**Six-axis industrial robot arm for rented machine-tending cells**

**Who and why**
- A rental firm lends cells to machine shops for months at a time. Units work two shifts, get knocked about in transport and go straight to the next customer.
- It needs a six-axis arm on its own floor stand, with a gripper that takes a finished part out and puts a blank in during one visit.

**Work**
- Payload 20 kg, including gripper and work. Reach 1.78 m from the base axis to the wrist centre.
- Two hollow steel parts at once, each 100 mm across, 320 mm long and 2.4 kg.
- Quarter turn of the base within 1.2 s at full load and reach. Base swing at least 270°.
- Returns to a taught point within ±0.1 mm.
- If power or air fails, the arm stays put and keeps hold of the parts.

**Site**
- Stand within 1.2 × 1.9 m of floor. Everything together at most 650 kg, for the firm's lift truck.
- M20 floor anchors.
- Existing control cabinets: 220 V, 6.2 kW. Shop air at 6 bar.
- Coolant mist and dust: IP54.

**Changing over**
- Tool face to ISO 9409-1-63-4-M6, so that the firm's other tools fit.
- An arm lifted off its stand and put back returns within 1 mm at full reach.
- The stand can be lined up to a machine after anchoring, and will later have to carry more equipment behind the arm.
- After a motor change, a fitter finds each axis's zero without measuring instruments.

**Volume, cost and maker**
- 300 a year. Works cost at most €15,000 without the cabinet.
- The maker is a machine builder with its own foundry and machine shop. It can't grind gear teeth and has no heat treatment for light alloys.

## Design

**What the outstretched arm asks**

The worst static case is the arm held level at full reach. I split the reach into 130 mm from the base axis to the shoulder, 770 mm of lower arm, and a forearm of 870 mm set 155 mm above the elbow axis. That gives 130 + 770 + √(870² + 155²) = 1,784 mm. The flange lies 145 mm beyond the wrist centre. The gripper with two parts comes to about 18 kg by my estimate, centred some 285 mm beyond the flange, so I size for the full 20 kg there.

At the wrist bend, J5, the load asks 20 × 9.81 × 0.43 = 84 N m, and the wrist adds about 5. J4 sees the same 89 N m when the wrist is bent square. The elbow, J3, needs about 420 N m. With estimated link masses, the shoulder, J2, needs about 1,120 N m: 410 from the payload and the rest from the arm itself.

**Carrying the elbow drive, or not**

A parallel link would keep the J3 drive down at the shoulder. That drive weighs 18 kg, so the link would save 18 × 9.81 × 0.77 = 136 N m at J2. It would cost a crank, a rod and their bearings, and restrict how far the arm folds. J2 can be rated at 1,380 N m with a 14.3 N m motor through 121:1, so I need neither link nor balancer. The 9.6 N m motor that I use on J1 would give only 1,160 N m before losses, which is too little.

The castings from the lower arm outward are aluminium A356. In iron with the same walls, the elbow and forearm castings, roughly 25 kg together, would gain 40 kg at about 1 m. That is 390 N m more, and J2 would be overloaded. The base and turntable are ductile iron: their mass sits close to the J1 axis, and iron is stiffer.

The lower arm hangs on one side of the shoulder, on the reducer's own bearings, which saves a second cheek and bearing. Its waist is about 100 by 108 mm with 10 mm walls. Taken as a rectangular tube, J2's peak of 3,200 N m gives 3,200,000 / 110,000 = 29 MPa, and somewhat more with the rounded corners.

**Six drives**

All motors and reducers are bought. J1 to J3 have cycloidal reducers, which suit knocks. J4 to J6 have strain-wave units, which are short enough for the wrist.

- J1 carries no weight on a level floor, but must swing about 220 kg m². Its peak of 2,450 N m gives 11 rad/s². At 122°/s a quarter turn takes 1.57/2.13 + 2.13/11 = 0.93 s. The tilting moment is about 1,300 N m at rest and an estimated 3,400 at the drives' peak, against 4,900 that the reducer bears for a moment. The controller must keep daily starts within its lower lasting rating.
- J2 needs 1,120 of 1,380 N m, and J3 needs 420 of 600.
- J4 needs 89 of 140 N m, and J5 needs 89 of 96.
- J6 sees little weight: one part missing from a hand gives 2.4 × 9.81 × 0.175 = 4 N m of its 46.

The J2 carrier is held by sixteen M10 screws at 38 kN. With friction of 0.15 on a 58 mm radius it slips at 5,300 N m, above the 3,200 peak. J3's sixteen M8 slip at 2,500 against 1,500.

**Cables through turning joints**

A 270° swing with an outside cable loop would invite snagging in a rented cell. I run the harness up the middle of J1, through a tube with a 44 mm bore. The J1 motor therefore stands beside the axis, and 24- and 86-tooth gears drive a hollow reducer of 36.75:1.

These gears settle a cost question. We can't grind their flanks, and sending them out eats into the €15,000. Unground, I allow 0.1 mm of play in the mesh. Ahead of the reducer that is 0.1 / 86 / 36.75 × 1,784 = 0.06 mm at the wrist. Behind it, the same play would be 2 mm. So the gears go ahead of the reducer, hobbed and case hardened, with only bores and seats ground. J4 follows the same rule.

From the shoulder a conduit enters the hollow lower arm and comes out to a box under the elbow. Four leads cross J4 on its axis and are tied at a bracket on either side. Their straight run is 0.525 m, so half a turn twists them 180 / 0.525 = 343°/m. I specify cables and hose for 360.

The J5 motor is 136 mm long behind its face, too long to sit in line in a fork cheek. It lies across the forearm, 147.5 mm behind the wrist, and drives by toothed belt. A hollow trunnion in the other cheek lets the J6 cable in.

**A gripper that doesn't let go**

Two parallel grippers stand 350 mm apart between aluminium plates. Each finger has a 120° vee. Without air, a spring keeps 150 N of grip. If that is the force on each jaw, then with friction of 0.15 a part hanging lengthwise is held by 2 × 150 / sin 60° × 0.15 = 52 N against its 24 N; if it is the sum of both jaws, by only 26 N. A check valve keeps the pressure in, and its switch stops the arm. Every motor has a spring-applied brake.

**A stand that can be put back**

A solid steel slab of 800 by 1,700 by 60 mm would weigh 640 kg alone. I weld a frame of hollow section instead, with a 25 mm bed plate on risers. The bed's M16 screws pass 22 mm holes, so jack screws can push it back, forward and to either side, and square it, before it is clamped. Screws that only push back would leave the rest to a crowbar. The bed is 650 mm wide and 6 mm clear of the brackets beside it; at 660 they would stop it after 1 mm. Two risers and four jack screws wait for a longer bed, which can carry more equipment behind the arm.

Bolts alone wouldn't relocate the arm: 1.5 mm of play at 213 mm becomes 13 mm at full reach. A round dowel and a diamond pin, 467 mm apart, cut that to 0.1 / 467 × 2,017 = 0.4 mm, with the lever taken from the round dowel, plus a little for the hole tolerances.

**Making 300 a year**

Sand casting suits this number: patterns are cheap, and cores give the hollow links. Die-casting tools for links this size would weigh on the cost of every arm. Cast faces carry 3 mm for machining and walls have draft. The A356 castings go out for T6 before milling. Plates are laser cut, sleeves and posts turned, and the two cable boxes sintered in PA12, hollow in one piece.

**Putting it together**

The J1 reducer goes under the turntable, and that onto the base. The shoulder drive and lower arm follow, then the elbow and forearm, each built on the bench. The harness is drawn in next, with J4 at zero and its leads untwisted, and the covers and the gripper come last. Both ends of every joint carry an 8 mm notch, and a blade gauge dropped into the pair finds zero. Motors unplug, and grease ports can be reached from outside.

**Against the brief**

- Reach: 1,784 mm, met. Payload: by calculation every drive holds 20 kg at rest, J5 with the least reserve, 7%. That rests on estimated masses and centres, which weighing must confirm; in motion it is to be tested.
- Both parts at once: met, with a hand for each.
- Quarter turn: 0.93 s calculated, met. Base swing: the joint's 310° is enough, but the trunks in J1 twist 155° over about 0.4 m, some 390°/m. They need a longer free run or leads rated for that.
- ±0.1 mm: to be tested. The J1 gears may use 0.06 mm of it.
- Holding without air: missed. At the lower reading of the spring's force, friction of 0.1 on a wet part would leave 150 / sin 60° × 0.1 = 17 N against its 24 N. Before release the gripper must get a stronger spring, which 6 bar can still overcome to open the jaws, to hold a coolant-wet part in a hard stop even at the lower reading of its force; this may take a larger cylinder and some of the 2 kg of payload that are left. The spring's force and the cylinder have to be worked out, and the hold tested at rest and in a hard stop. Holding without power: the brakes are to be tested.
- Floor space: 1,049 by 1,717 mm over feet and anchor plates, met. Mass: about 571 kg, met; my sum of the links could add 10.
- M20 anchors (22 mm holes), 6 bar air (the gripper's rating) and tool face (four M6 on 63 mm): met.
- 220 V: met. 6.2 kW: to be tested on a real cycle, since the motor ratings add up to 9.75 kW; the controller must slow moves that together draw too much.
- IP54: to be tested. It covers joints, covers and connector box, while the hollow under the base drains freely.
- Putting the arm back: about 0.4 mm, met. Lining up: met; the jacks push the bed back, forward and to either side or turn it, within (22 - 16) / 2 = 3 mm. More equipment: open. Supports are ready for a longer bed, but that would add about 60 kg and leave under 20 of the 650. The buyer has yet to say what the equipment weighs and whether it can travel apart. Finding zero: met.
- Two shifts and transport: not shown. The life of reducers, belt and leads has to be worked out, and a packed unit tested for knocks.
- Cost: not costed; it must be priced against the €15,000. Sand castings, unground gears and catalogue drives serve it.

Some weak spots stay open. J4 to J6 have no hard stops and rely on the controller; its limits there must be safety-rated, or stops added. Those of J1 to J3 don't hold a full-speed crash; buffers and castings must then be inspected. Nor is peak torque shown to be safe: J2's puts 3,200 / 0.144 = 22 kN, or 28 MPa, on a 32 mm polyurethane buffer. An arm that breaks through could hit someone, so stops that hold at full load and speed are a need, and it is missed. Before release they must be made to: J1's has to take ½ × 220 × 2.13² = 500 J besides the spin of its rotor and gears and the motor's push, and those of J2 and J3 have to be worked out, as have the travel of every buffer and the loads on post, lugs and castings. The model doesn't have these changes yet: it still lacks the stronger gripper spring, the stronger stops and the changes to the J1 trunks and the tightly bent leads. Some leads bend tighter than three diameters inside the cable boxes and at the J4 and J6 plugs; they need wider bends or more flexible leads. With the elbow folded far in, the gripper could strike the base, so the controller must prevent it. Large castings need their edges dressed by hand. The structure still needs a full load test.

design.py (build123d, millimetres) builds the pieces and their assembly, and ends with product, the parts list, where each made piece names the folder of its shop programs. Its other words: bodies: what moves as one, the first standing still; joins: how the copies of a body hold; joints: a tree, each at 0 in the pose drawn; couples: gears, screws, belts and cables; cables: drawn only; order: each copy with the way it comes from, and how far; show: about six seconds of the product at work; stands: false if it is held, hung or bolted down; mounted: what a wall, door or bench holds; yearly: how many are made in a year; spec: the ratings, loads, sizes and flows of such a product; drives: what moves each axis; tools: tool points with their payload. Part 1 of 5:

FILE: design.py
"""Six-axis handling robot, 20 kg at 1.78 m, on its floor frame, with a double gripper."""

import math
from bisect import bisect
from functools import cache
from itertools import accumulate
from typing import NamedTuple

from build123d import *


# ---------------------------------------------------------------- axes
BED = 220  # floor to the mounting face
SHOULDER_X, SHOULDER_Z = 130, 465
ARM_LENGTH, ELBOW_OFFSET, FOREARM_LENGTH, FLANGE_LENGTH = 770, 155, 870, 145
POSE = dict(J1=15, J2=25, J3=-22.5, J4=-2, J5=66, J6=5)  # J2, J3 and J5 count forward and down
TRAVEL = dict(J1=(-155, 155), J2=(-65, 140), J3=(-110, 75), J4=(-180, 180), J5=(-115, 115), J6=(-360, 360))

# ---------------------------------------------------------------- shop sizes
PLAY = 0.04  # off the shaft, in a spigot or running fit
TIGHT, SLIDING = 0.01, 0.015  # a ball bearing's turning ring is pressed, k5 or M6; the other slides, H7 or g6, and is free to float along the axis
RACEWAY = 0.8  # depth of a ball bearing's groove
STOCK = 3  # on a cast face that is machined
DRAFT = 1.5
LEAD = 0.5  # lead-in chamfers
GASKET, GASKET_GAP = 1, 0.8  # as cut and as squeezed
ZERO_WIDE = 8  # each joint has a notch on either link, and a blade gauge drops into both at its zero


class Thread(NamedTuple):
    pitch: float
    core: float
    clear: float
    head: float
    sink: float  # counterbore
    key: float


M = {3: Thread(0.5, 2.5, 3.4, 5.5, 6.5, 2.5), 4: Thread(0.7, 3.3, 4.5, 7, 8, 3), 5: Thread(0.8, 4.2, 5.5, 8.5, 10, 4),
     6: Thread(1, 5, 6.6, 10, 11, 5), 8: Thread(1.25, 6.8, 9, 13, 15, 6), 10: Thread(1.5, 8.5, 11, 16, 18, 8),
     12: Thread(1.75, 10.2, 13.5, 18, 20, 10), 16: Thread(2, 14, 17.5, 24, 32, 14)}
DOWEL_LONG = {5: 12, 6: 14, 8: 20, 10: 30, 12: 40}  # ISO 2338: half of each stands in either piece
# Where a spigot or a round dowel centres two pieces, a diamond pin clocks them. Its head lets their distance be 0.1 out, and 0.24 under the base.
DIAMOND = {5: (1, 0.04), 6: (1, 0.04), 8: (1.6, 0.04), 10: (2.5, 0.05), 12: (2.5, 0.1)}  # diameter, the width of its lands and their play
DIAMOND_TIGHT = 0.02  # its shank is p6, in a hole reamed H7
KEYS = {14: (5, 2.3), 19: (6, 2.8), 22: (6, 2.8)}  # DIN 6885: shaft, width and depth in the hub; the key is h9 and the keyway JS9


def on(way, x=0, y=0, z=0):
    """The plane through a point that faces along an axis, such as "-Y"."""
    normal = [(1 if way[0] == "+" else -1) * (way[1] == k) for k in "XYZ"]
    return Plane((x, y, z), x_dir=(0, 1, 0) if way[1] == "X" else (1, 0, 0), z_dir=normal)


def polar(radius, angle):
    return radius * math.cos(math.radians(angle)), radius * math.sin(math.radians(angle))


def ring(pcd, count, first=None):
    """A bolt circle; the first hole lies half a step off the x axis unless its angle is given."""
    return [polar(pcd / 2, (180 / count if first is None else first) + 360 * k / count) for k in range(count)]


def corners(x, y):
    return [(x, y), (-x, y), (-x, -y), (x, -y)]


CENTRE = [(0, 0)]


# ---------------------------------------------------------------- bought drives
class Frame(NamedTuple):
    """A servo motor's standard face, shaft, brake and encoder."""
    side: int
    pilot: int
    pilot_high: int
    pcd: int
    screw: int
    flange: int
    shaft: int
    shaft_long: int
    end_screw: int
    brake: int
    encoder: int

    @property
    def holes(self):
        return ring(self.pcd, 4)


FRAME_130 = Frame(130, 110, 5, 145, 8, 12, 22, 55, 6, 40, 35)
FRAME_80 = Frame(80, 70, 3, 90, 6, 8, 19, 35, 6, 28, 22)
FRAME_60 = Frame(60, 50, 3, 70, 5, 7, 14, 30, 5, 24, 22)
MOTORS = dict(J1=(FRAME_130, 130), J2=(FRAME_130._replace(brake=50), 135), J3=(FRAME_130, 105), J4=(FRAME_80, 82), J5=(FRAME_60, 90), J6=(FRAME_60, 70))  # face, stator length
COLLAR = 1  # the shaft's shoulder stands this far beyond the pilot
HEAVY_THREAD, POWER_THREAD, SIGNAL_THREAD, HYBRID_THREAD, SOCKET_DEEP = 40, 23, 12, 17, 8  # M40, M23, M12 and M17 keyed circular plugs
POWER_TRUNK, SIGNAL_TRUNK, HEAVY_LEAD, POWER_LEAD, ENCODER_LEAD, TOOL_LEAD, HOSE = 22, 12, 14, 10, 6, 7, 8  # outside diameters
ARM_POWER, ARM_SIGNAL = 16, 10  # what is left of the trunks beyond J2
CONDUIT_D, CONDUIT_BORE = 34.5, 29  # corrugated conduit NW29
CONDUIT_GLAND, POWER_GLAND, ENCODER_GLAND, GLAND_PITCH = 36, 20, 12, 1.5  # fine threads


class Reducer(NamedTuple):
    """Diameters with the heights between which they stand; z = 0 is the seat, +z the output side."""
    flange: tuple
    body: tuple
    output: tuple
    case_screw: int
    case_holes: list
    head_at: float
    out_screw: int
    out_holes: list
    out_deep: int
    bore: int
    dowel: int
    dowel_holes: list

    @property
    def face(self):
        return self.output[2]


REDUCERS = dict(
    J1=Reducer((250, 0, 20), (210, -8, 59), (170, -6, 68), 8, ring(232, 12), 20, 12, ring(130, 8), 22, 76, 10, ring(130, 1)),
    J2=Reducer((238, 0, 22), (200, -40, 32), (176, -38, 38), 8, ring(220, 16), 22, 10, ring(116, 16), 20, 38, 10, ring(72, 1)),
    J3=Reducer((183, 0, 16), (150, -38, 23), (134, -36, 28), 8, ring(167, 16), 16, 8, ring(88, 16), 17, 40, 8, ring(56, 1)),
    J4=Reducer((170, 0, 28), (170, 0, 28), (140, 6, 38), 6, ring(156, 12), 20, 8, ring(112, 8), 12, 58, 8, ring(112, 1)),
    J5=Reducer((110, -7, 0), (92, -11, 18), (76, -7, 21), 4, ring(101, 12), -7, 6, ring(50, 12, 0)[1:], 10, 28, 6, ring(50, 1, 0)),
    J6=Reducer((112, 0, 25), (80, -3, 25), (90, 4, 27), 4, ring(102, 8), 17, 4, ring(64, 8), 10, 24, 5, ring(64, 1)))
R1, R2, R3, R4, R5, R6 = REDUCERS.values()
O_CORD, O_SQUEEZE = 2, 0.4
O_RINGS = dict(J1=-4, J2=-8, J3=-8)  # where the groove lies on the case
J4_CASE_SEAL = 140  # bore of the O-ring under the J4 case, inside its screws
GLAND_DEEP, GLAND_WIDE, THIN_CORD = 0.8, 1.4, 1.5  # the step for an O-ring between two faces, in cords: squeezed 20%, filled 70%
CARRIER_SEALS = dict(J1=90, J2=30, J3=30, J4=66)  # bores of the O-rings on the outputs, inside their screws

# gearing ahead of the reducers
J1_MODULE, J1_PINION, J1_WHEEL, J1_RATIO = 2, 24, 86, 36.75
J4_MODULE, J4_PINION, J4_WHEEL, J4_RATIO = 1.5, 35, 56, 50
J2_RATIO, J3_RATIO, J5_RATIO, J6_RATIO = 121, 126, 100, 50
BACKLASH, GRIND = 0.05, 0.15
BELT_PITCH, BELT_WIDE, BELT_BACK, BELT_SPAN = 5, 9, 1.7, 147.5  # HTD 425-5M-9
PULLEY_TEETH = 26

# ---------------------------------------------------------------- base: x forward, z up from the mounting face
BASE_FLATS, BASE_HIGH, BASE_WALL, BASE_CORNER = 296, 195, 11, 45
BASE_PARTING = 8
FOOT_SIDE, FOOT_HIGH = 336, 24
PAD_SIDE, PAD_AT, PAD_HIGH, PAD_SEAT = 82, 146, 30, 28
BASE_BOLTS = corners(165, 135) + corners(135, 165)
BASE_DOWEL, BASE_DOWELS = 12, corners(165, 165)[::2]  # under two pads
WELL_D, WELL_FLOOR, DECK_UNDER = 262, 122, 108
TURN_UNDER = 198
J1_FACE = TURN_UNDER - R1.face
J1_BOSS_D, J1_BOSS_TOP, J1_HEADS = 194, 135, 104
BOX_BACK, BOX_WIDE, BOX_HIGH = -232, 184, 152  # connector box
HATCH_WIDE, HATCH_HIGH, HATCH_Z = 148, 98, 78
HATCH_SCREWS = [(y, z) for y in (-83, 83) for z in (-52, 0, 52)]
NOTCH_Z, NOTCH = 150, (52, 12, 3)  # datum notch in each side
FRONT_NOTCH_Y, FRONT_NOTCH = 36, (36, 8)
POST_X, POST_D, POST_SUNK, POST_BOSS = -180, 36, 44, 76  # J1 stop: a steel pin in a boss as high as the rim
POST_SLEEVE, POST_HEAD = (56, 40, 19), (44, 4)  # its polyurethane sleeve lies between its head and the boss
DRAIN_Z, DRAIN_SEAT, DRAIN_R, DRAIN_RIB = 118, 139, 37, (24, 130)  # the J1 grease leaves from under the reducer, through a rib in the well
ENTRY_Z, ENTRY, ENTRY_CUT, ENTRY_HOLES = 62, (120, 58, 17), (86, 36), corners(51.5, 16)  # size 16B cable entry frame, which seals the connector box
ENTRY_WAYS = ((-4, 6, POWER_TRUNK), (20, -8, SIGNAL_TRUNK), (36, -6, HOSE))
TUBE_D, TUBE_BORE, TUBE_PILOT, TUBE_FLANGE, TUBE_FLANGE_T = 52, 44, 56, 96, 6
TUBE_HOLES, DRAINS, DRAIN_D = ring(80, 4), ring(226, 4), 8
EARTH_X, EARTH_Z, EARTH_SEAT, LUG_T = -156, 112, 24, 1.5  # a bare seat in the connector box

# connector plate and battery board
PLATE_WIDE, PLATE_HIGH, PLATE_T = 180, 128, 4
POWER_AT, POWER_FLANGE, POWER_CUT, POWER_HOLES = (0, 28), (140, 43), (108, 35), corners(65, 16)  # size 24B bulkhead housing
SIGNAL_AT, SIGNAL_D, AIR_AT, AIR_D = (38, -28), 28, (62, -4), 12
BOARD_AT, BOARD_WIDE, BOARD_HIGH, BOARD_T, BOARD_OFF = (-27, -19), 56, 86, 1.6, 10
BOARD_CORNER, BOARD_HOLE, BOARD_HOLES, BOARD_PLUG = 3, 3.2, corners(23, 38), -34
CELL_X, CELL_Y, STANDOFF_HOLE = 10, 29, 4.2  # the plus ends of two AA holders, Keystone 2460
HOLDER_PEGS, PEG_D = [(side * CELL_X + x, CELL_Y - y) for side in (-1, 1) for x, y in ((6, 2.75), (-6, 49.23))], 2.64

# ---------------------------------------------------------------- turntable: in the base's coordinates at J1 = 0
TURN_D, TURN_RIM, DOME_D, TURN_TOP = 296, 228, 212, 288
GEAR_ROOM_D, GEAR_ROOM_TOP = 186, 258
J1_GEAR_Z, J1_GEAR_WIDE, J1_GEAR_BORE, J1_GEAR_HOLES = 234, 16, 62, ring(100, 6)
J1_BEARING, J1_SEAL = (75, 95, 10), (TUBE_D, 72, 8)  # bore, outside, width: bearing 6815 and its lip seal
J1_GEAR_SEAT, J1_GEAR_HIGH = J1_BEARING[0] + TIGHT, GEAR_ROOM_TOP - J1_GEAR_Z + J1_BEARING[2]
J1_MOTOR_ANGLE = 150  # behind the lower arm
J1_MOTOR = polar(J1_MODULE * (J1_PINION + J1_WHEEL) / 2, J1_MOTOR_ANGLE)
J1_MOTOR_BOSS, J1_BOSS_UNDER = 172, 220
DRUM_D, DRUM_NEAR, DRUM_FAR, J2_MOTOR_Y = 274, -66, 40, 44
J2_SEAT = -46
NECK_ROWS = [(222, 30, 144, -84, 70, 2.6), (250, 36, 144, -72, 54, 3.2), (285, 42, 148, -62, 40, 4), (322, 40, 166, -59, 35, 4.5), (362, 30, 204, -58, 34, 4.5),
             (410, 22, 238, -58, 34, 4.5)]  # height, back, front, near, far, fullness
NECK_WEB, NECK_POCKET = 16, [(64, 272), (124, 272), (142, 321), (64, 321)]
LUG_X, LUG_WIDE, LUG_Y = -36, 88, -130
STOP_LUG_X, STOP_LUG_WIDE, STOP_LUG_HIGH = 178, 76, 22
STOPS = ((1, 200, 156), (-1, 218, 144))  # the J2 stop block's front and rear flank: side, angle from upright, and the radius of its buffer
STOP_OVER = 3  # a lug of the arm meets the buffer squarely, so many degrees beyond the range
STOP_WIDE, STOP_DEEP, STOP_END, STOP_FLANK = 40, 40, -114, -76
BUFFER_D, BUFFER_HIGH, BUFFER_Y = 32, 25, -96
BUFFER_THREAD, BUFFER_STUD = 8, 12
BLOCK_FROM, BLOCK_TO, BLOCK_WIDE, BLOCK_HIGH, BLOCK_FOOT = -26, 118, 54, 47, 11.5  # junction box
BLOCK_HEAD, BLOCK_WALL, BLOCK_AXIS = (54, 56), 5, 30  # where its taller end begins, and how high that is; the height of its glands
COLLAR_D, COLLAR_BORE, COLLAR_T, COLLAR_GAP = 76, 56, 10, 7  # foam round the mouth of the cable tube, as cut and as squeezed
BLOCK_SCREWS = [(100, -33), (100, 33)]
J1_GREASE, J2_GREASE = [polar(80, 215), polar(82, 65)], (0, 78)

# ---------------------------------------------------------------- lower arm: x from J2 to J3, y as on the turntable
ARM_ROWS = [(-108, -150, -78, -18, 18, 2.4), (-99, -180, -46, -46, 46, 2.6), (-75, -197, -29, -79, 79, 3), (-40, -205, -22, -101, 101, 3.2),
            (0, -208, -20, -108, 108, 3.2), (60, -212, -24, -102, 102, 3.2), (130, -217, -52, -84, 84, 3.2), (220, -221, -94, -66, 66, 3.2),
            (330, -222, -118, -56, 56, 3.2), (450, -222, -122, -54, 54, 3.2), (570, -216, -118, -60, 60, 3.2), (670, -198, -116, -66, 66, 3.2),
            (750, -176, -116, -63, 63, 3.2)]
ARM_WALL, ARM_FACE, HUB_PLATE = 10, -80, -106
HUB_MOUTH, HUB_MOUTH_AT = (176, 146), 16
TOP_RING_D, TOP_MOUTH, TOP_FACE, TOP_OUT, TOP_PLATE = 148, 112, -110, -186, -132
TEARDROP = ((668, 38), (606, 12))  # x and radius of its two ends
SPIGOT = 4  # how deep the reducers' outputs are let in
LUG_TIP, LUG_ROOT, LUG_OUT = 20, (165, 60), -116  # the stop lug on each flank of the hub
LUG_ZERO = 55  # where the rear one has the J2 zero notch
J3_STOP_R, J3_STOP_ANGLE, J3_STOP_WIDE = 106, 16, 32  # the J3 stop block on the inner wall: from J3, ahead of the arm's middle, and between its two buffers
J3_STOP_X, J3_STOP_LONG, J3_STOP_FRONT = 668, 40, 52  # as cast, it runs forward from the parting
J3_BUFFER_D, J3_BUFFER_HIGH, J3_BUFFER_Y = 25, 15, -102
J3_BUFFER_THREAD, J3_BUFFER_STUD = 6, 10
HUB_RING, TOP_RING, RING_T = (135, 96), (105, 71), 4  # steel rings spread the load of the carrier screws' heads
CONDUIT_CLAMPS, CONDUIT_CLAMP, CONDUIT_AXIS, CLAMP_WALL = ((300, -130), (574, -198)), (20, 44, 47), 26, 14  # on the inner and on the outer wall
ARM_EARTH, CLAMP_WIRE = (30, 0), (16, 14)  # the arm's earth screw, and where its wire leaves the lower clamp

# ---------------------------------------------------------------- elbow: x along the forearm, z up from J3
ELBOW_ROWS = [(-106, 0, 118, -100, 36, (2.4, 5)), (-90, -42, 160, -122, 60, (2.6, 5)), (-52, -83, 202, -133, 78, (2.7, 6)), (0, -96, 234, -134, 88, (2.7, 6)),
              (50, -86, 252, -134, 95, (2.6, 5)), (100, -25, 257, -124, 99, (2.4, 3.2)), (137, 44, 256, -105, 100, (2.05, 2.05)), (167, 55, 255, -100, 100, (2, 2))]
ELBOW_WALL, ELBOW_FRONT, ELBOW_BACK = 8, 160, -99
J3_BOSS_D, J3_BOSS_IN, J3_SEAT = 184, -36, -86
J3_LUG, J3_LUG_END = [(80, 0), (122, 0), (102, 30), (58, 34)], -112  # a stop lug on the boss: its corners out from J3 and back from its face, and its end
J3_LUG_FOOT, J3_LUG_STEP = [(80, -40), (120, 8), (78, 8)], -84  # the buttress before its face, which the buffer passes over
J3_BEARING, J3_WEB = (35, 62, 14), 20  # bearing 6007 carries the far end of the long input gear, in a web behind the reducer
J3_TUBE_D, J3_TUBE_BORE, J3_MOTOR_Y, J3_MOTOR_PAD = 106, 88, 138, 138
J3_DRAIN_Y, J3_GREASE_WAYS = 125, ring(J3_TUBE_BORE - 14, 6)
J4_SEAT, J4_MOTOR_X, J4_WALL, J4_ROOM_D = 128, 62, 12, 136
J4_MOTOR_ANGLE = -15
J4_MOTOR = polar(J4_MODULE * (J4_PINION + J4_WHEEL) / 2, J4_MOTOR_ANGLE)
J4_GEAR_X, J4_GEAR_WIDE, J4_GEAR_BORE, J4_GEAR_HOLES = 83, 14, 50, ring(62, 6)
SLEEVE_D, SLEEVE_BORE, SLEEVE_FLANGE, SLEEVE_FLANGE_T, SLEEVE_HOLES = 40, 34, 70, 5, ring(56, 4)
J4_SEAL = (SLEEVE_D, 52, 7)
SLOPE_ANGLE = 50  # the back of the elbow, which its cover lies on
SLOPE = on("+Z", -22, 45, 154).rotated((0, -SLOPE_ANGLE, 0))
LID_AT, LID_LONG, LID_WIDE, LID_T, LID_HIGH, LID_WALL = -14, 202, 164, 6, 58, 4
LID_CUP, LID_MOUTH = 166, (160, 146)
LID_SCREWS = [(LID_AT + x, y) for x in (-91, 91) for y in (-58, 0, 58)]
INLET_X, INLET_Z, INLET_D, INLET_SEAL, INLET_SCREWS = 116, -6, 32, 36, [(-33, 20), (33, -20)]
INLET_BLOCK, INLET_FOOT, INLET_BOX = (80, 54, 52), 6, 52  # junction box: its foot, and the length of the box on it
GROOVES, GROOVE_R = ((152, 58, 140), (168, 40, 138), (184, 34, 134)), 5  # height, from, to
TOP_NOTCHES = [(88, -50), (140, -46)]

# ---------------------------------------------------------------- forearm: x as on the elbow, about the J4 axis
ROOT_D, ROOT_BACK, ROOT_X, ROOT_HEADS = 200, 162, 186, 200
ROOT_SPIGOT, ROOT_PLAY, ROOT_DOWEL, ROOT_DOWELS = 156, 0.1, 6, [(88, 0)]
ROOT_HOLES, ROOT_NOTCH = [p for a in (55, 78) for p in corners(*polar(89, a))], (48, 22, 4.5)
FOREARM_ROWS = [(175, 100, 100, 2), (199, 96, 96, 2), (226, 84, 82, 2.1), (265, 79, 76, 2.3), (380, 81, 71, 2.8), (500, 89, 65, 3.6),
                (640, 94, 61, 4), (870, 94, 62, 6), (901, 93, 55, 6), (928, 86, 35, 5), (940, 60, 14, 4)]  # x, half width, half height, fullness
FOREARM_ROOM = [(165, 66, 66, 2), (222, 68, 68, 2), (265, 71, 68, 2.3), (380, 73, 64, 2.8), (440, 70, 60, 3.2), (500, 60, 57, 3.6), (640, 60, 53, 4), (762, 60, 53, 4)]
SIDE_Y, SIDE_FROM, SIDE_WALL = 72, 500, 4
SIDE_SCREWS = [(x, z) for x in (520, 610, 705, 795) for z in (-48, 48)] + [(930, 0)]
SIDE_SEAT = 77
FORK_GAP, CROTCH = 99, 780
WINDOW_X, WINDOW = 608, (96, 60)
J5_SEAT, J5_MOTOR_Y, J5_MOTOR_X = 60, 54, FOREARM_LENGTH - BELT_SPAN
MOTOR_WINDOW, MOTOR_PLATE, MOTOR_PLATE_T, PLATE_SLOTS, SLOT_RUN = (70, 66), (106, 76), 6, corners(42, 28), 4  # its screws lie outside the belt
HOOK_X, HOOK_D = -43, 6  # a spring balance pulls here while the belt is tensioned
PULLEY_Y, PULLEY_WIDE, PULLEY_RIM, J5_SHOULDER = 73.5, 11, 1.5, 70
TOOTH_DEEP, TOOTH_ROOT, TOOTH_TIP, TOOTH_FLANK, PITCH_LINE = 2.16, 1.56, 0.48, 7, 0.57  # HTD 5M groove to ISO 13050: depth, two radii, flank angle
RETAINER_D, RETAINER_T, WASHER_D, WASHER_T = 48, 1.5, 30, 3
SADDLES, SADDLE, SADDLE_TOP = (400, 710), (52, 34), (76, 67)
SADDLE_HOLES = [(-16, 0), (16, 0)]
OUTLET_X, OUTLET_Y, OUTLET_Z, OUTLET_PAD, OUTLET_AXIS = 268, 12, 76, (30, 54), 22  # the tool cable and hose are plugged in here
OUTLET_THREAD = 16

# ---------------------------------------------------------------- the leads that cross J4 are tied to a bracket in the elbow and to another in the forearm
HARNESS_WIDE, HARNESS_FOOT, HARNESS_LEG, HARNESS_T, HARNESS_BEND, HARNESS_CORNER = 24, 30, 90, 2, 2, 4
HARNESS_HOLES, HARNESS_PLAY = [(-6, 24), (6, 24)], 0.4  # its foot lies in a recess
ELBOW_HEEL, HARNESS_X = (61, -11, 108), 588  # below the mouth of the J4 sleeve, and in the forearm's left window
TIE_WIDE, TIE_T, TIE_HEAD = 4.8, 1.3, (7, 5, 8)
TIE_SLOT, TIE_ROWS, TIE_PITCH = (5.5, 3), (-5, 5), 24  # a tie goes through two slots of a row
RETURN_REACH, ELBOW_REACH, FOREARM_REACH = (k * TIE_PITCH for k in (1, 2, 3))  # from the heel to what is tied
BUNDLE_D, WRAP_D, WRAP_WIDE = 21.5, 26, 19  # the four leads drawn tight, and the rubber tape round them
J4_LEADS = dict(J5=(POWER_LEAD, (6, 7), 29), J6=(POWER_LEAD, (-6, 7), 151),
                air=(HOSE, (-6, -7), 243), tool=(TOOL_LEAD, (6, -7), 308))  # diameter, place in the sleeve, angle in the bundle
RETURN_WAYS = dict(air=(-TOOL_LEAD / 2, HOSE), tool=(HOSE / 2, TOOL_LEAD))  # on their way back these two lie side by side on the bracket
RETURN_X, OUTLET_BEND = dict(air=624, tool=620), 30  # where they turn back, and their radius under the outlet

# ---------------------------------------------------------------- wrist: x along the tool, y along J5
WRIST_D, WRIST_SIDE, NOSE_X = 114, 47, 97
WRIST_ROWS = [(10, 45, 47, 3.5), (40, 46, 46, 3.5), (62, 46, 45, 3.5), (72, 48, 48, 3), (86, 55, 55, 2.1), (120, 56, 56, 2)]
WRIST_ROOM, WRIST_ROOM_BACK = 64, -34
J5_BEARING, J5_HEADS = (65, 85, 10), 34  # bearing 6813
TRUNNION_BORE, TRUNNION_T = 56, 6  # the J6 plug is screwed on through it
J6_MOTOR_X, J6_SEAT, J6_PILOT = 89, 106, 84
FLANGE_D, FLANGE_PCD, FLANGE_RECESS, FLANGE_DEEP, FLANGE_PIN, FLANGE_PILOT = 80, 63, 40, 6, 6, 30  # ISO 9409-1-63-4-M6
FLANGE_T = FLANGE_LENGTH - J6_SEAT - R6.face

# ---------------------------------------------------------------- gripper: z along the tool from the flange, x across both hands
ADAPTER, ADAPTER_T, ADAPTER_CORNER, ADAPTER_SPIGOT, COLUMN_HOLES = 126, 12, 5, 4, corners(50, 51)
COLUMN_DOWEL, COLUMN_DOWELS = 6, corners(36, 36)[::2]
COLUMN, COLUMN_LONG, COLUMN_T = (50, 50, 4, 6), 100, 10  # section, wall, corner
RIB_WIDE, RIB_T = 32, 6
COLUMN_FOOT, FOOT_HOLES = [(14, -59), (70, -32), (70, 32), (14, 59)], corners(52, 22)
BAR, BAR_HOLES = (140, 74, 25), (-36, 0, 36)
BAR_Z = (ADAPTER_T + 2 * COLUMN_T + COLUMN_LONG + BAR[2] / 2, 288)
CARRIER = [(72, 134), (126, 182), (224, 182), (224, 292), (132, 292), (110, 306)]
CARRIER_T, HAND_X, TOOL_CLAMP = 6, 175, (66, 180)
HAND, HAND_TOP, HAND_HOLES, CYLINDER, CYLINDER_TOP = (124, 74, 76), 214, [(x, z) for x in (-36, 36) for z in (254, 280)], 62, 132
VALVE, VALVE_Z, VALVE_HOLES = (82, 28, 38), 205, (-26, 26)  # valve with its coil and fittings
CHECK, CHECK_Z, CHECK_HOLES = (44, 14, 22), 252, (-13, 13)  # non-return valve with its pressure switch
SWITCH, SWITCH_Z, SWITCH_HOLES = (40, 9, 16), 158, (-14, 14)  # it lies on the cylinder's wall, and senses the magnet in the piston
BOX_SINK = 3  # their screws then end 1 short of the gripper behind the plate
JAW_IN, JAW_OUT, JAW_WIDE, JAW_END, JAW_HOLES, JAW_STROKE = 34, 66, 36, 346, (310, 334), 16
FINGER_T, FINGER_WIDE, FINGER_CORNER, FINGER_TOP = 14, 40, 4, 294
PAD_LONG, VEE_HIGH, VEE_ANGLE, PAD_HOLES = 110, 54, 120, (-18, 18)
PAD_END_HOLES = corners(12, 38)
WORK_Z, WORK_D, WORK_LONG, WORK_WALL = 420, 100, 320, 3

# ---------------------------------------------------------------- floor frame: in the room's coordinates
FRAME_WIDE, FRAME_FRONT, FRAME_LONG, BEAM_HIGH, BEAM_WALL, BEAM_CORNER = 800, -297, 1700, 120, 5, 12
SIDE_BEAM, END_BEAM, CAP_T = 200, 80, 5
END_WALL = 8  # thick enough for M8 threads
FLOOR_T, FOOT, FOOT_X, FOOT_HOLE_X, FOOT_HOLE = 25, (165, 125), 402, 58, 10
FRAME_TOP = FLOOR_T + BEAM_HIGH
FRAME_MID = FRAME_FRONT + FRAME_LONG / 2
ANCHOR, ANCHOR_X, ANCHOR_OFF, ANCHOR_HOLE, ANCHOR_EDGE = (145, 125), 452, 660, 22, 30
EYE_WIDE, EYE_HIGH, EYE_T, EYE_HOLE = 66, 116, 12, 24
BED_WIDE, BED_FRONT, BED_BACK, BED_T = 650, -182, 850, 25  # 6 clear of the side brackets, so that it can be pushed across
BED_WASHER = (45, 17, 6)  # DIN 6340, hardened: it bridges the bed's wide hole
EAR_LONG, EAR_Y, EAR_BOLT_X, STOP_X = 175, (28, 578), 360, 366
SPARE_Y = 2 * EAR_Y[1] - EAR_Y[0]  # the frame is made for a longer bed too: its last two risers and four jack screws stand idle
RISER = (70, 120, BED - BED_T - FRAME_TOP)
BRACKET, BRACKET_T, BRACKET_WIDE, JACK_GAP = 80, 10, 70, 15
BRACKET_X, BRACKET_HOLES, JACK_Z = 200, [(-58, -18), (-58, 18)], 62
GUSSET, GUSSET_T = 66, 8
JACK_NUT = (16, 24, 8)  # ISO 4035: it locks the setting, and lengthens the bracket's thread to 18
STOP_Y = (EAR_Y[0] - EAR_LONG / 2 - JACK_GAP, EAR_Y[1] - EAR_LONG / 2 - JACK_GAP, 950)
FORWARD_Y, ASIDE_Y = EAR_Y[1] + EAR_LONG / 2 + JACK_GAP, 160  # the brackets that push the bed forward, and to either side


# ================================================================ features
# Each notes itself in CUTS, from which the piece's programs are written.
CUTS = []
UP, DOWN = (Align.CENTER, Align.CENTER, Align.MIN), (Align.CENTER, Align.CENTER, Align.MAX)


def note(kind, name, at, **sizes):
    CUTS.append(dict(kind=kind, name=name, at=at, **sizes))


def sunk(at, points, d, depth, above=0):
    with Locations(at.offset(above)), Locations(*points):
        Cylinder(d / 2, depth + above, align=DOWN, mode=Mode.SUBTRACT)


def face(name, at, long, wide, high=2 * STOCK):
    """An open flat: all that stands on the plane is taken off."""
    note("face", name, at, long=long, wide=wide, high=high)
    with Locations(at):
        Box(long, wide, high, align=UP, mode=Mode.SUBTRACT)


def pocket(name, at, long, wide, corner, high, points=CENTRE):
    """A flat between walls, with its floor on the plane."""
    note("pocket", name, at, long=long, wide=wide, corner=corner, high=high, points=points)
    with BuildSketch(at) as outline, Locations(*points):
        RectangleRounded(long, wide, corner)
    extrude(outline.sketch, high, mode=Mode.SUBTRACT)


def zero_notch(at, high, x=0):
    """It runs along the plane's x, and is open at one end."""
    pocket("zero notch", at, 2 * ZERO_WIDE, ZERO_WIDE, 3, high, [(x, 0)])


def harness_seat(at):
    """The recess and the screws of a harness bracket; its heel is the plane's origin, and its foot runs along y."""
    corner, end = HARNESS_CORNER - 0.5, HARNESS_FOOT + HARNESS_PLAY / 2
    pocket("harness bracket seat", at, HARNESS_WIDE + HARNESS_PLAY, end + corner, corner, STOCK, [(0, (end - corner) / 2)])
    tap("harness bracket screws", at, HARNESS_HOLES, 4, 7.5)


def bore(name, at, d, depth, cored=0, fit=True):
    """A round seat, H7 with a lead-in if it fits something."""
    note("bore", name, at, d=d, depth=depth, cored=cored, lead=LEAD * fit)
    sunk(at, CENTRE, d, depth)
    if fit:
        with Locations(at):
            Cone(d / 2 - LEAD, d / 2 + LEAD, 2 * LEAD, align=DOWN, mode=Mode.SUBTRACT)


def spigot(name, at, d, high, outside):
    """A turned end: a shoulder on the plane, and the spigot that stands on it."""
    note("spigot", name, at, d=d, high=high, outside=outside)
    spin([(0, high), (d / 2 - LEAD, high), (d / 2, high - LEAD), (d / 2, 0), (outside / 2, 0), (outside / 2, high + 3 * STOCK), (0, high + 3 * STOCK)], at, Mode.SUBTRACT)


def gland(name, at, d, cord=O_CORD, wide=GLAND_WIDE):
    """The step for an O-ring of this bore; gives the plane of its floor. With no pilot inside it, the step is one cord wide and centres the ring."""
    bore(name, at, d + 2 * wide * cord, GLAND_DEEP * cord, fit=False)
    return at.offset(-GLAND_DEEP * cord)


def drill(name, at, points, d, depth, ream=False, above=0, through=True):
    note("drill", name, at, points=points, d=d, depth=depth, ream=ream, above=above, through=through)
    sunk(at, points, d, depth, above)


def drill_point(at, d, angle):
    """The cone under a blind hole's floor, where it meets another hole."""
    spin([(0, 0), (0, -d / 2 / math.tan(math.radians(angle / 2))), (d / 2, 0)], at, Mode.SUBTRACT)


def spot(name, at, points, d, high):
    """Seats for screw heads, with their floors on the plane."""
    note("spot", name, at, points=points, d=d, high=high)
    sunk(at, points, d, 0, high)


def tap(name, at, points, size, depth, through=False, drilled=0, above=0, fine=0):
    pitch, core = (fine, size - fine) if fine else M[size][:2]
    drilled = drilled or depth + (0 if through else 3 * pitch)
    note("tap", name, at, points=points, size=size, pitch=pitch, core=core, fine=fine, depth=depth, drilled=drilled, through=through, above=above)
    sunk(at, points, size, depth, above)
    if drilled > depth:
        sunk(at, points, core, drilled)


def spin(profile, at=Plane.XY, mode=Mode.ADD, rounds=()):
    """Revolves (radius, height) corners about the plane's normal; rounds are (corner number, radius)."""
    with BuildSketch(Plane(at.origin, x_dir=at.x_dir, z_dir=-at.y_dir)) as half:
        Polygon(*profile, align=None)
        for k, radius in rounds:
            fillet(half.vertices().sort_by_distance(profile[k])[0], radius)
    revolve(half.sketch, Axis(at.origin, at.z_dir), mode=mode)


def turn(profile):
    """A turned shape; its corners run out along the underside and up the outside, and the outer ones are broken."""
    broken = []
    for a, b, c in zip(profile[-1:] + profile, profile, profile[1:] + profile[:1]):
        back, on_ = (Vector(a) - Vector(b)).normalized(), (Vector(c) - Vector(b)).normalized()
        outer = b[0] > 0 and on_.cross(back).Z > 0.9
        broken += [tuple(Vector(b) + way * LEAD)[:2] for way in (back, on_)] if outer else [b]
    note("turn", "profile", Plane.XY, profile=broken)
    spin(broken)


def keyway(shaft, low, high):
    wide, deep = KEYS[shaft]
    note("keyway", "keyway", Plane.XY, wide=wide, to=shaft / 2 + deep, low=low, high=high)
    with Locations((0, 0, low)):
        Box(shaft / 2 + deep, wide, high - low, align=(Align.MIN, Align.CENTER, Align.MIN), mode=Mode.SUBTRACT)


def teeth(module, count, low, high):
    """Cuts 20 degree involute gaps into a blank; a tooth stands on +x."""
    note("teeth", "teeth", Plane.XY, module=module, count=count, low=low, high=high)
    pitch, angle = module * count / 2, math.radians(20)
    base, root, tip = pitch * math.cos(angle), pitch - 1.25 * module, pitch + 1.1 * module
    involute = lambda r: math.tan(math.acos(base / r)) - math.acos(base / r)
    half_gap = lambda r: math.degrees((math.pi * module / 2 + BACKLASH) / (2 * pitch) - involute(pitch) + involute(max(r, base)))
    start = max(base, root + 0.3 * module)
    flank = [polar(r, half_gap(r)) for r in (start + (tip - start) * k / 4 for k in range(5))]
    foot = polar(root, half_gap(start) - math.degrees(0.18 * module / root))
    with BuildSketch() as gap:
        with BuildLine():
            Spline(*flank)
            Polyline((root, 0), foot, flank[0])
            Line(flank[-1], (tip, 0))
            mirror(about=Plane.XZ)
        make_face()
    with BuildSketch(Plane.XY.offset(low)) as gaps, PolarLocations(0, count, 180 / count):
        add(gap.sketch)
    extrude(gaps.sketch, high - low, mode=Mode.SUBTRACT)


def rounded(long, wide, corner, x=0, y=0):
    with BuildSketch() as outline, Locations((x, y)):
        RectangleRounded(long, wide, corner)
    return outline.sketch


def figure(points, corner=0):
    """A polygon, with its corners rounded if a radius is given."""
    clockwise = sum(a[0] * b[1] - b[0] * a[1] for a, b in zip(points, points[1:] + points[:1])) < 0
    with BuildSketch() as outline:
        Polygon(*(points[::-1] if clockwise else points), align=None)
        if corner:
            fillet(outline.vertices(), corner)
    return outline.sketch


def drawn(at, outline, up, down=0, draft=DRAFT, mode=Mode.ADD):
    """An outline on the parting plane, drawn up and down from it with draft."""
    for amount, way in ((up, at.z_dir), (down, -at.z_dir)):
        if amount:
            extrude(at * outline, amount, dir=way, taper=draft, mode=mode)


def block(x, y, z, mode=Mode.ADD):
    with Locations((x[0], y[0], z[0])):
        Box(x[1] - x[0], y[1] - y[0], z[1] - z[0], align=Align.MIN, mode=mode)


def rod(at, d, long, points=CENTRE, mode=Mode.ADD):
    with Locations(at), Locations(*points):
        Cylinder(d / 2, long, align=UP, mode=mode)


# ================================================================ sculpted bodies
def section(x, y0, y1, z0, z1, n, slope):
    """The outline across x. n: 2 an ellipse, 6 nearly square, above and below the parting at z = 0, from which both halves lean in."""
    y, half, edges = (y0 + y1) / 2, (y1 - y0) / 2, []
    for high, power in zip((z1, z0), n):
        lean = min(slope * abs(high), 0.6 * half)
        turns = [k * math.pi / 400 for k in range(401)]
        rise = [abs(math.sin(t)) ** (2 / power) if 0 < k < 400 else 0 for k, t in enumerate(turns)]
        fine = [Vector(x, y + (half - lean * r) * math.copysign(abs(math.cos(t)) ** (2 / power), math.cos(t)), high * r) for t, r in zip(turns, rise)]
        run = [0, *accumulate((b - a).length for a, b in zip(fine, fine[1:]))]
        spots = [(bisect(run, s := run[-1] * k / 12) - 1, s) for k in range(1, 12)]
        points = [fine[0], *(fine[i] + (fine[i + 1] - fine[i]) * ((s - run[i]) / (run[i + 1] - run[i])) for i, s in spots), fine[-1]]
        ways = [Vector(0, -lean, way * high).normalized() * (run[-1] / 12) for way in (1, -1)]
        edges.append(Edge.make_spline(points, ways, parameters=list(range(13)), scale=False))
    return Wire(edges)


def even(rows):
    """Rows at even steps, on curves that pass through the given ones and never overshoot them."""
    steps = [math.hypot(b[0] - a[0], max(abs(v - u) for u, v in zip(a[1:5], b[1:5]))) for a, b in zip(rows, rows[1:])]
    rates = [[(v - u) / h for u, v in zip(a, b)] for a, b, h in zip(rows, rows[1:], steps)]
    slopes = [rates[0], *([2 * p * q / (p + q) if p * q > 0 else 0 for p, q in zip(a, b)] for a, b in zip(rates, rates[1:])), rates[-1]]
    out, count = [], min(max(round(sum(steps) / 20), 14), 40)
    for i in range(count):
        s, k = i * sum(steps) / (count - 1), 0
        while k < len(steps) - 1 and s > steps[k]:
            s, k = s - steps[k], k + 1
        t, h = s / steps[k], steps[k]
        out.append([(1 + 2 * t) * (1 - t) ** 2 * a + t * (1 - t) ** 2 * h * p + t * t * (3 - 2 * t) * b + t * t * (t - 1) * h * q
                    for a, b, p, q in zip(rows[k], rows[k + 1], slopes[k], slopes[k + 1])])
    return out


def body(rows, wall=0, at=Plane.XY):
    """A smooth solid through rows (x, y0, y1, z0, z1, n); with a wall, the room inside it."""
    rows = [(*r[:5], *(r[5] if isinstance(r[5], tuple) else (r[5], r[5]))) for r in rows]
    beside = lambda k: (rows[max(k - 1, 0)], rows[min(k + 1, len(rows) - 1)])
    slope = lambda k, i: (beside(k)[1][i] - beside(k)[0][i]) / (beside(k)[1][0] - beside(k)[0][0])
    rows = even([(r[0], *(r[i] + wall * math.hypot(1, slope(k, i)) * (1 if i % 2 else -1) for i in range(1, 5)), *r[5:]) for k, r in enumerate(rows)])
    steep = [min(math.hypot(1, max(abs(slope(k, 1)), abs(slope(k, 2)))), 4) for k in range(len(rows))]
    return Solid.make_loft([at * section(*r[:5], r[5:], math.tan(math.radians(DRAFT)) * s) for r, s in zip(rows, steep)])


def centred(rows):
    return [(x, -y, y, -z, z, n) for x, y, z, n in rows]


# ================================================================ castings
# Each has a form (its outside, with stock) and a core (its rooms, with the prints that carry them).
BOX_FACE, EARTH_FACE = on("-X", BOX_BACK, 0, HATCH_Z), on("-X", EARTH_X, 0, EARTH_Z)
ENTRY_FACE, POST_FACE, J1_DRAIN = on("-X", EARTH_X, 0, ENTRY_Z), on("+Z", POST_X, 0, BASE_HIGH), on("+Y", 0, DRAIN_SEAT, DRAIN_Z)


def roof(at, long, high):
    """Takes off all that stands on a plane, but for stock with draft; the plane's y is the pull, and the parting passes through the piece's origin."""
    y = at.origin.dot(at.y_dir)
    outline = [(-y - 200, 0.5), (-y, 5.5), (-y + 200, 0.5), (-y + 200, high), (-y - 200, high)]
    extrude(Plane(at.origin, x_dir=at.y_dir, z_dir=at.x_dir) * figure(outline), long / 2, both=True, mode=Mode.SUBTRACT)


def octagon(flats, corner):
    with BuildSketch() as outline:
        RegularPolygon(flats / 2, 8, major_radius=False, rotation=22.5)
        fillet(outline.vertices(), corner)
    return outline.sketch


@cache
def base_form():
    parting = Plane.XY.offset(BASE_PARTING)
    with BuildPart() as form:
        drawn(parting, octagon(BASE_FLATS, BASE_CORNER), BASE_HIGH + STOCK - BASE_PARTING)
        drawn(parting, rounded(FOOT_SIDE, FOOT_SIDE, 30), FOOT_HIGH - BASE_PARTING, draft=5)
        fillet([e for e in form.edges().filter_by_position(Axis.Z, FOOT_HIGH - 0.1, FOOT_HIGH + 0.1) if e.center().length < BASE_FLATS / 2 + 15], 10)
        for x, y in corners(PAD_AT, PAD_AT):
            drawn(parting, rounded(PAD_SIDE, PAD_SIDE, 20, x, y), PAD_HIGH - BASE_PARTING, BASE_PARTING + STOCK, draft=3)
        drawn(parting, rounded(140, BOX_WIDE + 6, 6, BOX_BACK + 70 - 2 * STOCK), BOX_HIGH + STOCK - BASE_PARTING)
        with BuildSketch(mode=Mode.PRIVATE) as boss, Locations((POST_X + 10, 0)):
            SlotCenterToCenter(20, POST_BOSS)
        drawn(Plane.XY.offset(BOX_HIGH), boss.sketch, BASE_HIGH + STOCK - BOX_HIGH)
        # the well for the J1 reducer, with the boss that its carrier stands on
        spin([(0, J1_BOSS_TOP + STOCK), (J1_BOSS_D / 2, J1_BOSS_TOP + STOCK), (J1_BOSS_D / 2 + 2, WELL_FLOOR), (WELL_D / 2 - 1, WELL_FLOOR),
              (WELL_D / 2 + 2, BASE_HIGH + 10), (0, BASE_HIGH + 10)], mode=Mode.SUBTRACT, rounds=[(2, 5), (3, 6)])
        drawn(Plane.XY.offset(WELL_FLOOR - 1), rounded(DRAIN_RIB[0], 46, 2, 0, (J1_BOSS_D + WELL_D) / 4), DRAIN_RIB[1] - WELL_FLOOR + 1, draft=10)
    return form.part


@cache
def base_core():
    hatch_top = HATCH_Z + HATCH_HIGH / 2
    with BuildPart() as core:
        drawn(Plane.XY.offset(BASE_PARTING), octagon(BASE_FLATS - 2 * BASE_WALL, BASE_CORNER - BASE_WALL), DECK_UNDER - BASE_PARTING, 40)
        fillet(core.edges().group_by(Axis.Z)[-1], 8)
        spin([(0, J1_HEADS - STOCK), (80, J1_HEADS - STOCK), (90, DECK_UNDER + 1), (0, DECK_UNDER + 1)], mode=Mode.SUBTRACT)
        spin([(0, 90), (TUBE_PILOT / 2 - STOCK, 90), (TUBE_PILOT / 2 - STOCK - 2, 170), (0, 170)])
        extrude(on("+X", BOX_BACK - 10, 0, ENTRY_Z) * rounded(*ENTRY_CUT, 6), 150)
        extrude(on("+X", BOX_BACK - 10, 0, HATCH_Z) * rounded(HATCH_WIDE, HATCH_HIGH, 8), 42)
        extrude(on("+X", BOX_BACK + 18, 0, HATCH_Z + 2) * rounded(BOX_WIDE - 2 * BASE_WALL, BOX_HIGH - 2 * BASE_WALL - 12, 8), 56)
        drawn(Plane.XY.offset(BASE_PARTING), rounded(46, HATCH_WIDE + 10, 2, BOX_BACK - 23 - STOCK / 2), hatch_top + 3 - BASE_PARTING)
    return core.part

@cache
def make_base():
    under, top = on("-Z", 0, 0, J1_HEADS), on("+Z", 0, 0, J1_BOSS_TOP)
    with BuildPart() as base:
        add(base_form())
        add(base_core(), mode=Mode.SUBTRACT)
        for x in (-PAD_AT, PAD_AT):
            face("mounting pads", on("-Z", x), PAD_SIDE + 4, 2 * PAD_AT + PAD_SIDE + 4, STOCK + 1)
        drill("anchor screws", on("-Z"), BASE_BOLTS, M[16].clear, PAD_HIGH)
        drill("bed dowels", on("-Z"), [(x, -y) for x, y in BASE_DOWELS], BASE_DOWEL, DOWEL_LONG[BASE_DOWEL] / 2 + 2, ream=True, through=False)
        bore("seat for the carrier screws", under.offset(STOCK + 1), 184, STOCK + 1, TUBE_PILOT - 12, fit=False)
        drill("carrier screws", under, R1.out_holes, M[R1.out_screw].clear, J1_BOSS_TOP + STOCK - J1_HEADS)
        tap("cable tube screws", under, TUBE_HOLES, 5, 12)
        drill("drains of the well", on("-Z", z=DECK_UNDER), DRAINS, DRAIN_D, WELL_FLOOR - DECK_UNDER)
        bore("cable tube pilot", gland("cable tube O-ring", under, TUBE_PILOT), TUBE_PILOT, J1_FACE + 1 - J1_HEADS, TUBE_PILOT - 12)
        face("rim", on("+Z", -POST_BOSS / 2, 0, BASE_HIGH), BASE_FLATS + POST_BOSS + 10, BASE_FLATS + 10, STOCK + 1)
        bore("top of the boss", top.offset(STOCK + 1), J1_BOSS_D + 10, STOCK + 1, TUBE_PILOT - 12, fit=False)
        bore("J1 carrier spigot", top, R1.output[0], J1_BOSS_TOP - J1_FACE, TUBE_PILOT - 12)
        gland("J1 carrier O-ring", on("+Z", z=J1_FACE), CARRIER_SEALS["J1"], wide=1)
        drill("carrier dowel", on("+Z", z=J1_FACE), [(x, -y) for x, y in R1.dowel_holes], R1.dowel, DOWEL_LONG[R1.dowel] / 2 + 2, ream=True, through=False)
        drill("grease way", on("+Z", z=J1_FACE), [(0, DRAIN_R)], DRAIN_D, J1_FACE - DRAIN_Z + 3, through=False)
        drill_point(on("+Z", 0, DRAIN_R, DRAIN_Z - 3), DRAIN_D, 140)
        bore("stop post", POST_FACE, POST_D, POST_SUNK + 1)
        drill("vent under the post", POST_FACE.offset(-POST_SUNK - 1), CENTRE, DRAIN_D, 12)
        spot("anchor screw seats", on("+Z", 0, 0, PAD_SEAT), BASE_BOLTS, M[16].sink, STOCK)
        face("connector face", BOX_FACE, BOX_WIDE + 16, BOX_HIGH + 10, 2 * STOCK + 1)
        tap("connector plate screws", BOX_FACE, HATCH_SCREWS, 5, 11)
        spot("earth seat", EARTH_FACE, CENTRE, EARTH_SEAT, STOCK)
        tap("earth screw", EARTH_FACE, CENTRE, 6, 11)
        pocket("entry frame seat", ENTRY_FACE, ENTRY[0] + 8, ENTRY[1] + 6, 10, STOCK)
        tap("entry frame screws", ENTRY_FACE, ENTRY_HOLES, 5, 10)
        spot("drain plug seat", J1_DRAIN, CENTRE, M[12].sink, 7)
        tap("J1 grease drain", J1_DRAIN, CENTRE, 12, 14, drilled=DRAIN_SEAT - DRAIN_R - 3)
        drill_point(J1_DRAIN.offset(DRAIN_R + 3 - DRAIN_SEAT), M[12].core, 118)
        zero_notch(on("+Y", 0, DRAIN_SEAT, BASE_HIGH - 4).rotated((0, 90, 0)), 6)
        pocket("front notch", on("+X", BASE_FLATS / 2 - 2 * NOTCH[2], FRONT_NOTCH_Y, NOTCH_Z), *FRONT_NOTCH, 3, 2 * NOTCH[2])
        for way, side in (("-Y", -1), ("+Y", 1)):
            pocket("datum notch", on(way, 0, side * (BASE_FLATS / 2 - 2 * NOTCH[2]), NOTCH_Z), *NOTCH[:2], 5, 2 * NOTCH[2])
    return base.part


SIDEWAYS = Plane.XZ  # the turntable and the elbow part here; its normal is the near side, -y
J1_MOTOR_FACE = on("+Z", *J1_MOTOR, TURN_TOP).rotated((0, 0, J1_MOTOR_ANGLE + 90))
J2_CASE_FACE, J2_MOTOR_FACE = on("-Y", SHOULDER_X, J2_SEAT, SHOULDER_Z), on("+Y", SHOULDER_X, J2_MOTOR_Y, SHOULDER_Z)
STOP_PLANES = [(side, on("-Y", SHOULDER_X, 0, SHOULDER_Z).rotated((0, angle - 90, 0)), r) for side, angle, r in STOPS]  # x runs out through the stop block
BUFFER_FACES = [Plane(at.location * on("+Y" if side > 0 else "-Y", r, side * STOP_WIDE / 2, -BUFFER_Y).location) for side, at, r in STOP_PLANES]
BLOCK_FACE = on("+Z", 0, 0, TURN_TOP).rotated((0, 0, J1_MOTOR_ANGLE + 90))


@cache
def turntable_form():
    r, rim, dome, top, drum = TURN_D / 2, TURN_RIM, DOME_D / 2, TURN_TOP + STOCK, DRUM_D / 2
    (mx, my), boss = J1_MOTOR, J1_MOTOR_BOSS / 2
    with BuildPart() as motor_boss:
        with BuildSketch(Plane.XY.offset(J1_BOSS_UNDER - 5)) as plan:
            with Locations((mx, my)):
                Circle(boss)
            with Locations((mx - boss + 38, -2), (mx + boss - 38, -2)):
                Circle(40)
            make_hull()
        extrude(amount=90)
        with BuildPart(mode=Mode.INTERSECT):
            drawn(SIDEWAYS, rounded(2 * boss + 20, top + 2 - J1_BOSS_UNDER, 6, mx, (top + 2 + J1_BOSS_UNDER) / 2), 50, my + boss + 2, draft=1.2)
    with BuildPart() as form:
        spin([(0, TURN_UNDER - 6), (r, TURN_UNDER - 6), (r, rim), (dome + 6, rim + 9), (dome - 2, top - 1), (0, top + 2.5)], rounds=[(2, 6), (3, 10), (4, 12)])
        roof(Plane((0, 0, TURN_UNDER), (-1, 0, 0), (0, 0, -1)), TURN_D + 4, 20)
        spin([(0, DRUM_NEAR), (drum - 2, DRUM_NEAR), (drum, 0), (drum - 2, DRUM_FAR), (drum - 12, DRUM_FAR), (drum - 15, 6), (99, 6), (92, J2_MOTOR_Y + STOCK), (0, J2_MOTOR_Y + STOCK)],
             on("+Y", SHOULDER_X, 0, SHOULDER_Z), rounds=[(3, 7), (5, 6), (6, 6)])
        with BuildPart(mode=Mode.PRIVATE) as neck:
            add(body(NECK_ROWS, at=Plane.ZX))
            rod(on("+Y", SHOULDER_X, -80, SHOULDER_Z), DRUM_D - 14, 160, mode=Mode.SUBTRACT)
        add(neck.part)
        add(motor_boss.part)
        drawn(SIDEWAYS, rounded(LUG_WIDE + 8, top + 3 - TURN_UNDER - 4, 8, LUG_X, (top + 3 + TURN_UNDER + 4) / 2), -LUG_Y, draft=1.2)
        drawn(SIDEWAYS, rounded(60, STOP_LUG_HIGH, 5, STOP_LUG_X - 30, TURN_UNDER + STOP_LUG_HIGH / 2 + 2), STOP_LUG_WIDE / 2, STOP_LUG_WIDE / 2)
        for side in (1, -1):
            extrude(SIDEWAYS.offset(side * NECK_WEB / 2) * figure(NECK_POCKET, 10), 100, dir=(0, -side, 0), taper=-2, mode=Mode.SUBTRACT)
        extrude(SIDEWAYS.offset(dome + 4) * rounded(LUG_WIDE - 30, 34, 12, LUG_X, 254), 50, taper=-4, mode=Mode.SUBTRACT)
        flanks = [at.from_local_coords((r + side * out * STOP_DEEP / 2, side * across, 0)) for side, at, r in STOP_PLANES for out, across in ((-1, 0), (-1, STOP_WIDE / 2 + 5), (1, STOP_WIDE / 2 + 5), (1, 0))]
        drawn(SIDEWAYS, figure([(p.X, p.Z) for p in flanks], 4), -STOP_END, 5, draft=1.2)
        # the pocket for the J2 reducer
        spin([(0, J2_SEAT + 42 - STOCK), (R2.body[0] / 2 - 5, J2_SEAT + 42 - STOCK), (R2.body[0] / 2 - STOCK, J2_SEAT - STOCK), (R2.flange[0] / 2 - 2, J2_SEAT - STOCK),
              (R2.flange[0] / 2 - 1, DRUM_NEAR - 2), (0, DRUM_NEAR - 2)], on("+Y", SHOULDER_X, 0, SHOULDER_Z), Mode.SUBTRACT)
    return form.part


@cache
def turntable_cores():
    seat = R1.body[0] / 2 - STOCK
    with BuildPart() as gear_room:
        spin([(0, 160), (seat, 164), (seat, TURN_UNDER + 7), (GEAR_ROOM_D / 2, TURN_UNDER + 7), (GEAR_ROOM_D / 2, GEAR_ROOM_TOP), (26, GEAR_ROOM_TOP), (26, 325), (0, 327)], rounds=[(4, 5)])
        spin([(0, J1_BOSS_UNDER + 3), (30, J1_BOSS_UNDER + 3), (30, 250), (48, 262), (48, TURN_TOP - 7), (0, TURN_TOP - 7)], on("+Z", *J1_MOTOR), rounds=[(1, 5)])
    with BuildPart() as shaft_way:
        spin([(0, -40), (50, -40), (52, 0), (49, 80), (0, 80)], on("+Y", SHOULDER_X, 0, SHOULDER_Z))
    return gear_room.part, shaft_way.part


@cache
def make_turntable():
    under, ceiling = on("-Z", 0, 0, TURN_UNDER), on("-Z", 0, 0, GEAR_ROOM_TOP)
    with BuildPart() as table:
        add(turntable_form())
        add(turntable_cores(), mode=Mode.SUBTRACT)
        face("underside", under, TURN_D + 4, TURN_D + 4)
        bore("J1 case spigot", under, R1.body[0], 1 - R1.body[1], GEAR_ROOM_D)
        tap("J1 case screws", under, R1.case_holes, R1.case_screw, 17)
        bore("centre gear bearing", ceiling, J1_BEARING[1], J1_BEARING[2] + 0.5, 52)
        bore("relief for its inner ring", ceiling.offset(-J1_BEARING[2] - 0.5), J1_BEARING[1] - 5, 0.5, 52, fit=False)
        bore("cable tube seal", ceiling.offset(-J1_BEARING[2] - 1), J1_SEAL[1], J1_SEAL[2] + 1, 52)
        bore("cable tube way", ceiling.offset(-J1_BEARING[2] - J1_SEAL[2] - 2), TUBE_D + 6, 16, 52, fit=False)
        pocket("J1 motor pad", J1_MOTOR_FACE, FRAME_130.side + 2, FRAME_130.side + 2, 10, 2 * STOCK)
        pocket("junction box pad", BLOCK_FACE, 50, 86, 10, 2 * STOCK, [(BLOCK_SCREWS[0][0] + 6, 0)])
        tap("J1 grease ports", on("+Z", 0, 0, TURN_TOP), J1_GREASE, 8, 10, drilled=TURN_TOP - GEAR_ROOM_TOP + 3, above=2 * STOCK)
        bore("J1 motor pilot", gland("J1 motor O-ring", J1_MOTOR_FACE, FRAME_130.pilot), FRAME_130.pilot, 7)
        tap("J1 motor screws", J1_MOTOR_FACE, FRAME_130.holes, FRAME_130.screw, 16)
        tap("junction box screws", BLOCK_FACE, BLOCK_SCREWS, 5, 12)
        bore("J2 case recess", J2_CASE_FACE.offset(J2_SEAT - DRUM_NEAR + 2), R2.flange[0] + 4, J2_SEAT - DRUM_NEAR + 2, R2.body[0] - 10, fit=False)
        bore("J2 case spigot", J2_CASE_FACE, R2.body[0], 2 - R2.body[1], 84)
        tap("J2 case screws", J2_CASE_FACE, R2.case_holes, R2.case_screw, 17)
        for (side, at, r), flank in zip(STOP_PLANES, BUFFER_FACES):
            pocket("buffer seat", at.offset(-STOP_FLANK), STOP_DEEP + 24, 24, 10, STOP_FLANK - STOP_END + 1, [(r, side * (STOP_WIDE / 2 + 12))])
            tap("buffer", flank, CENTRE, BUFFER_THREAD, BUFFER_STUD + 2)
        zero_notch(on("-Y", SHOULDER_X, DRUM_NEAR + 8, SHOULDER_Z).rotated((0, -LUG_ZERO - 90, 0)), 9, DRUM_D / 2 + 2)
        bore("J2 motor face", J2_MOTOR_FACE.offset(STOCK + 1), 196, STOCK + 1, 80, fit=False)
        bore("J2 motor pilot", gland("J2 motor O-ring", J2_MOTOR_FACE, FRAME_130.pilot), FRAME_130.pilot, 5)
        tap("J2 motor screws", J2_MOTOR_FACE, FRAME_130.holes, FRAME_130.screw, 16)
        tap("J2 grease port", J2_MOTOR_FACE, [J2_GREASE], 8, 10, drilled=J2_MOTOR_Y + 5)
        zero_notch(on("+Y", 0, TURN_D / 2 - 5, TURN_UNDER + 4).rotated((0, 90, 0)), 6)
    return table.part


HUB_HEADS, TOP_HEADS = on("-Y", 0, HUB_PLATE + 2), on("-Y", ARM_LENGTH, TOP_PLATE + 2)
HUB_FLOOR, TOP_FLOOR = on("+Y", 0, ARM_FACE - SPIGOT), on("+Y", ARM_LENGTH, TOP_FACE - SPIGOT)
ARM_PORTS = HUB_HEADS, TOP_HEADS  # grease goes in through the carriers' centres
CLAMP_PADS = [on(way, x, y) for way, (x, y) in zip(("-Y", "+Y"), CONDUIT_CLAMPS)]
J3_STOP = on("+Y", ARM_LENGTH, J3_BUFFER_Y).rotated((0, 180 - J3_STOP_ANGLE, 0))  # x runs out through the stop block
J3_BUFFER_FACES = [Plane(J3_STOP.location * on(way, J3_STOP_R, side * J3_STOP_WIDE / 2).location) for way, side in (("-Y", -1), ("+Y", 1))]
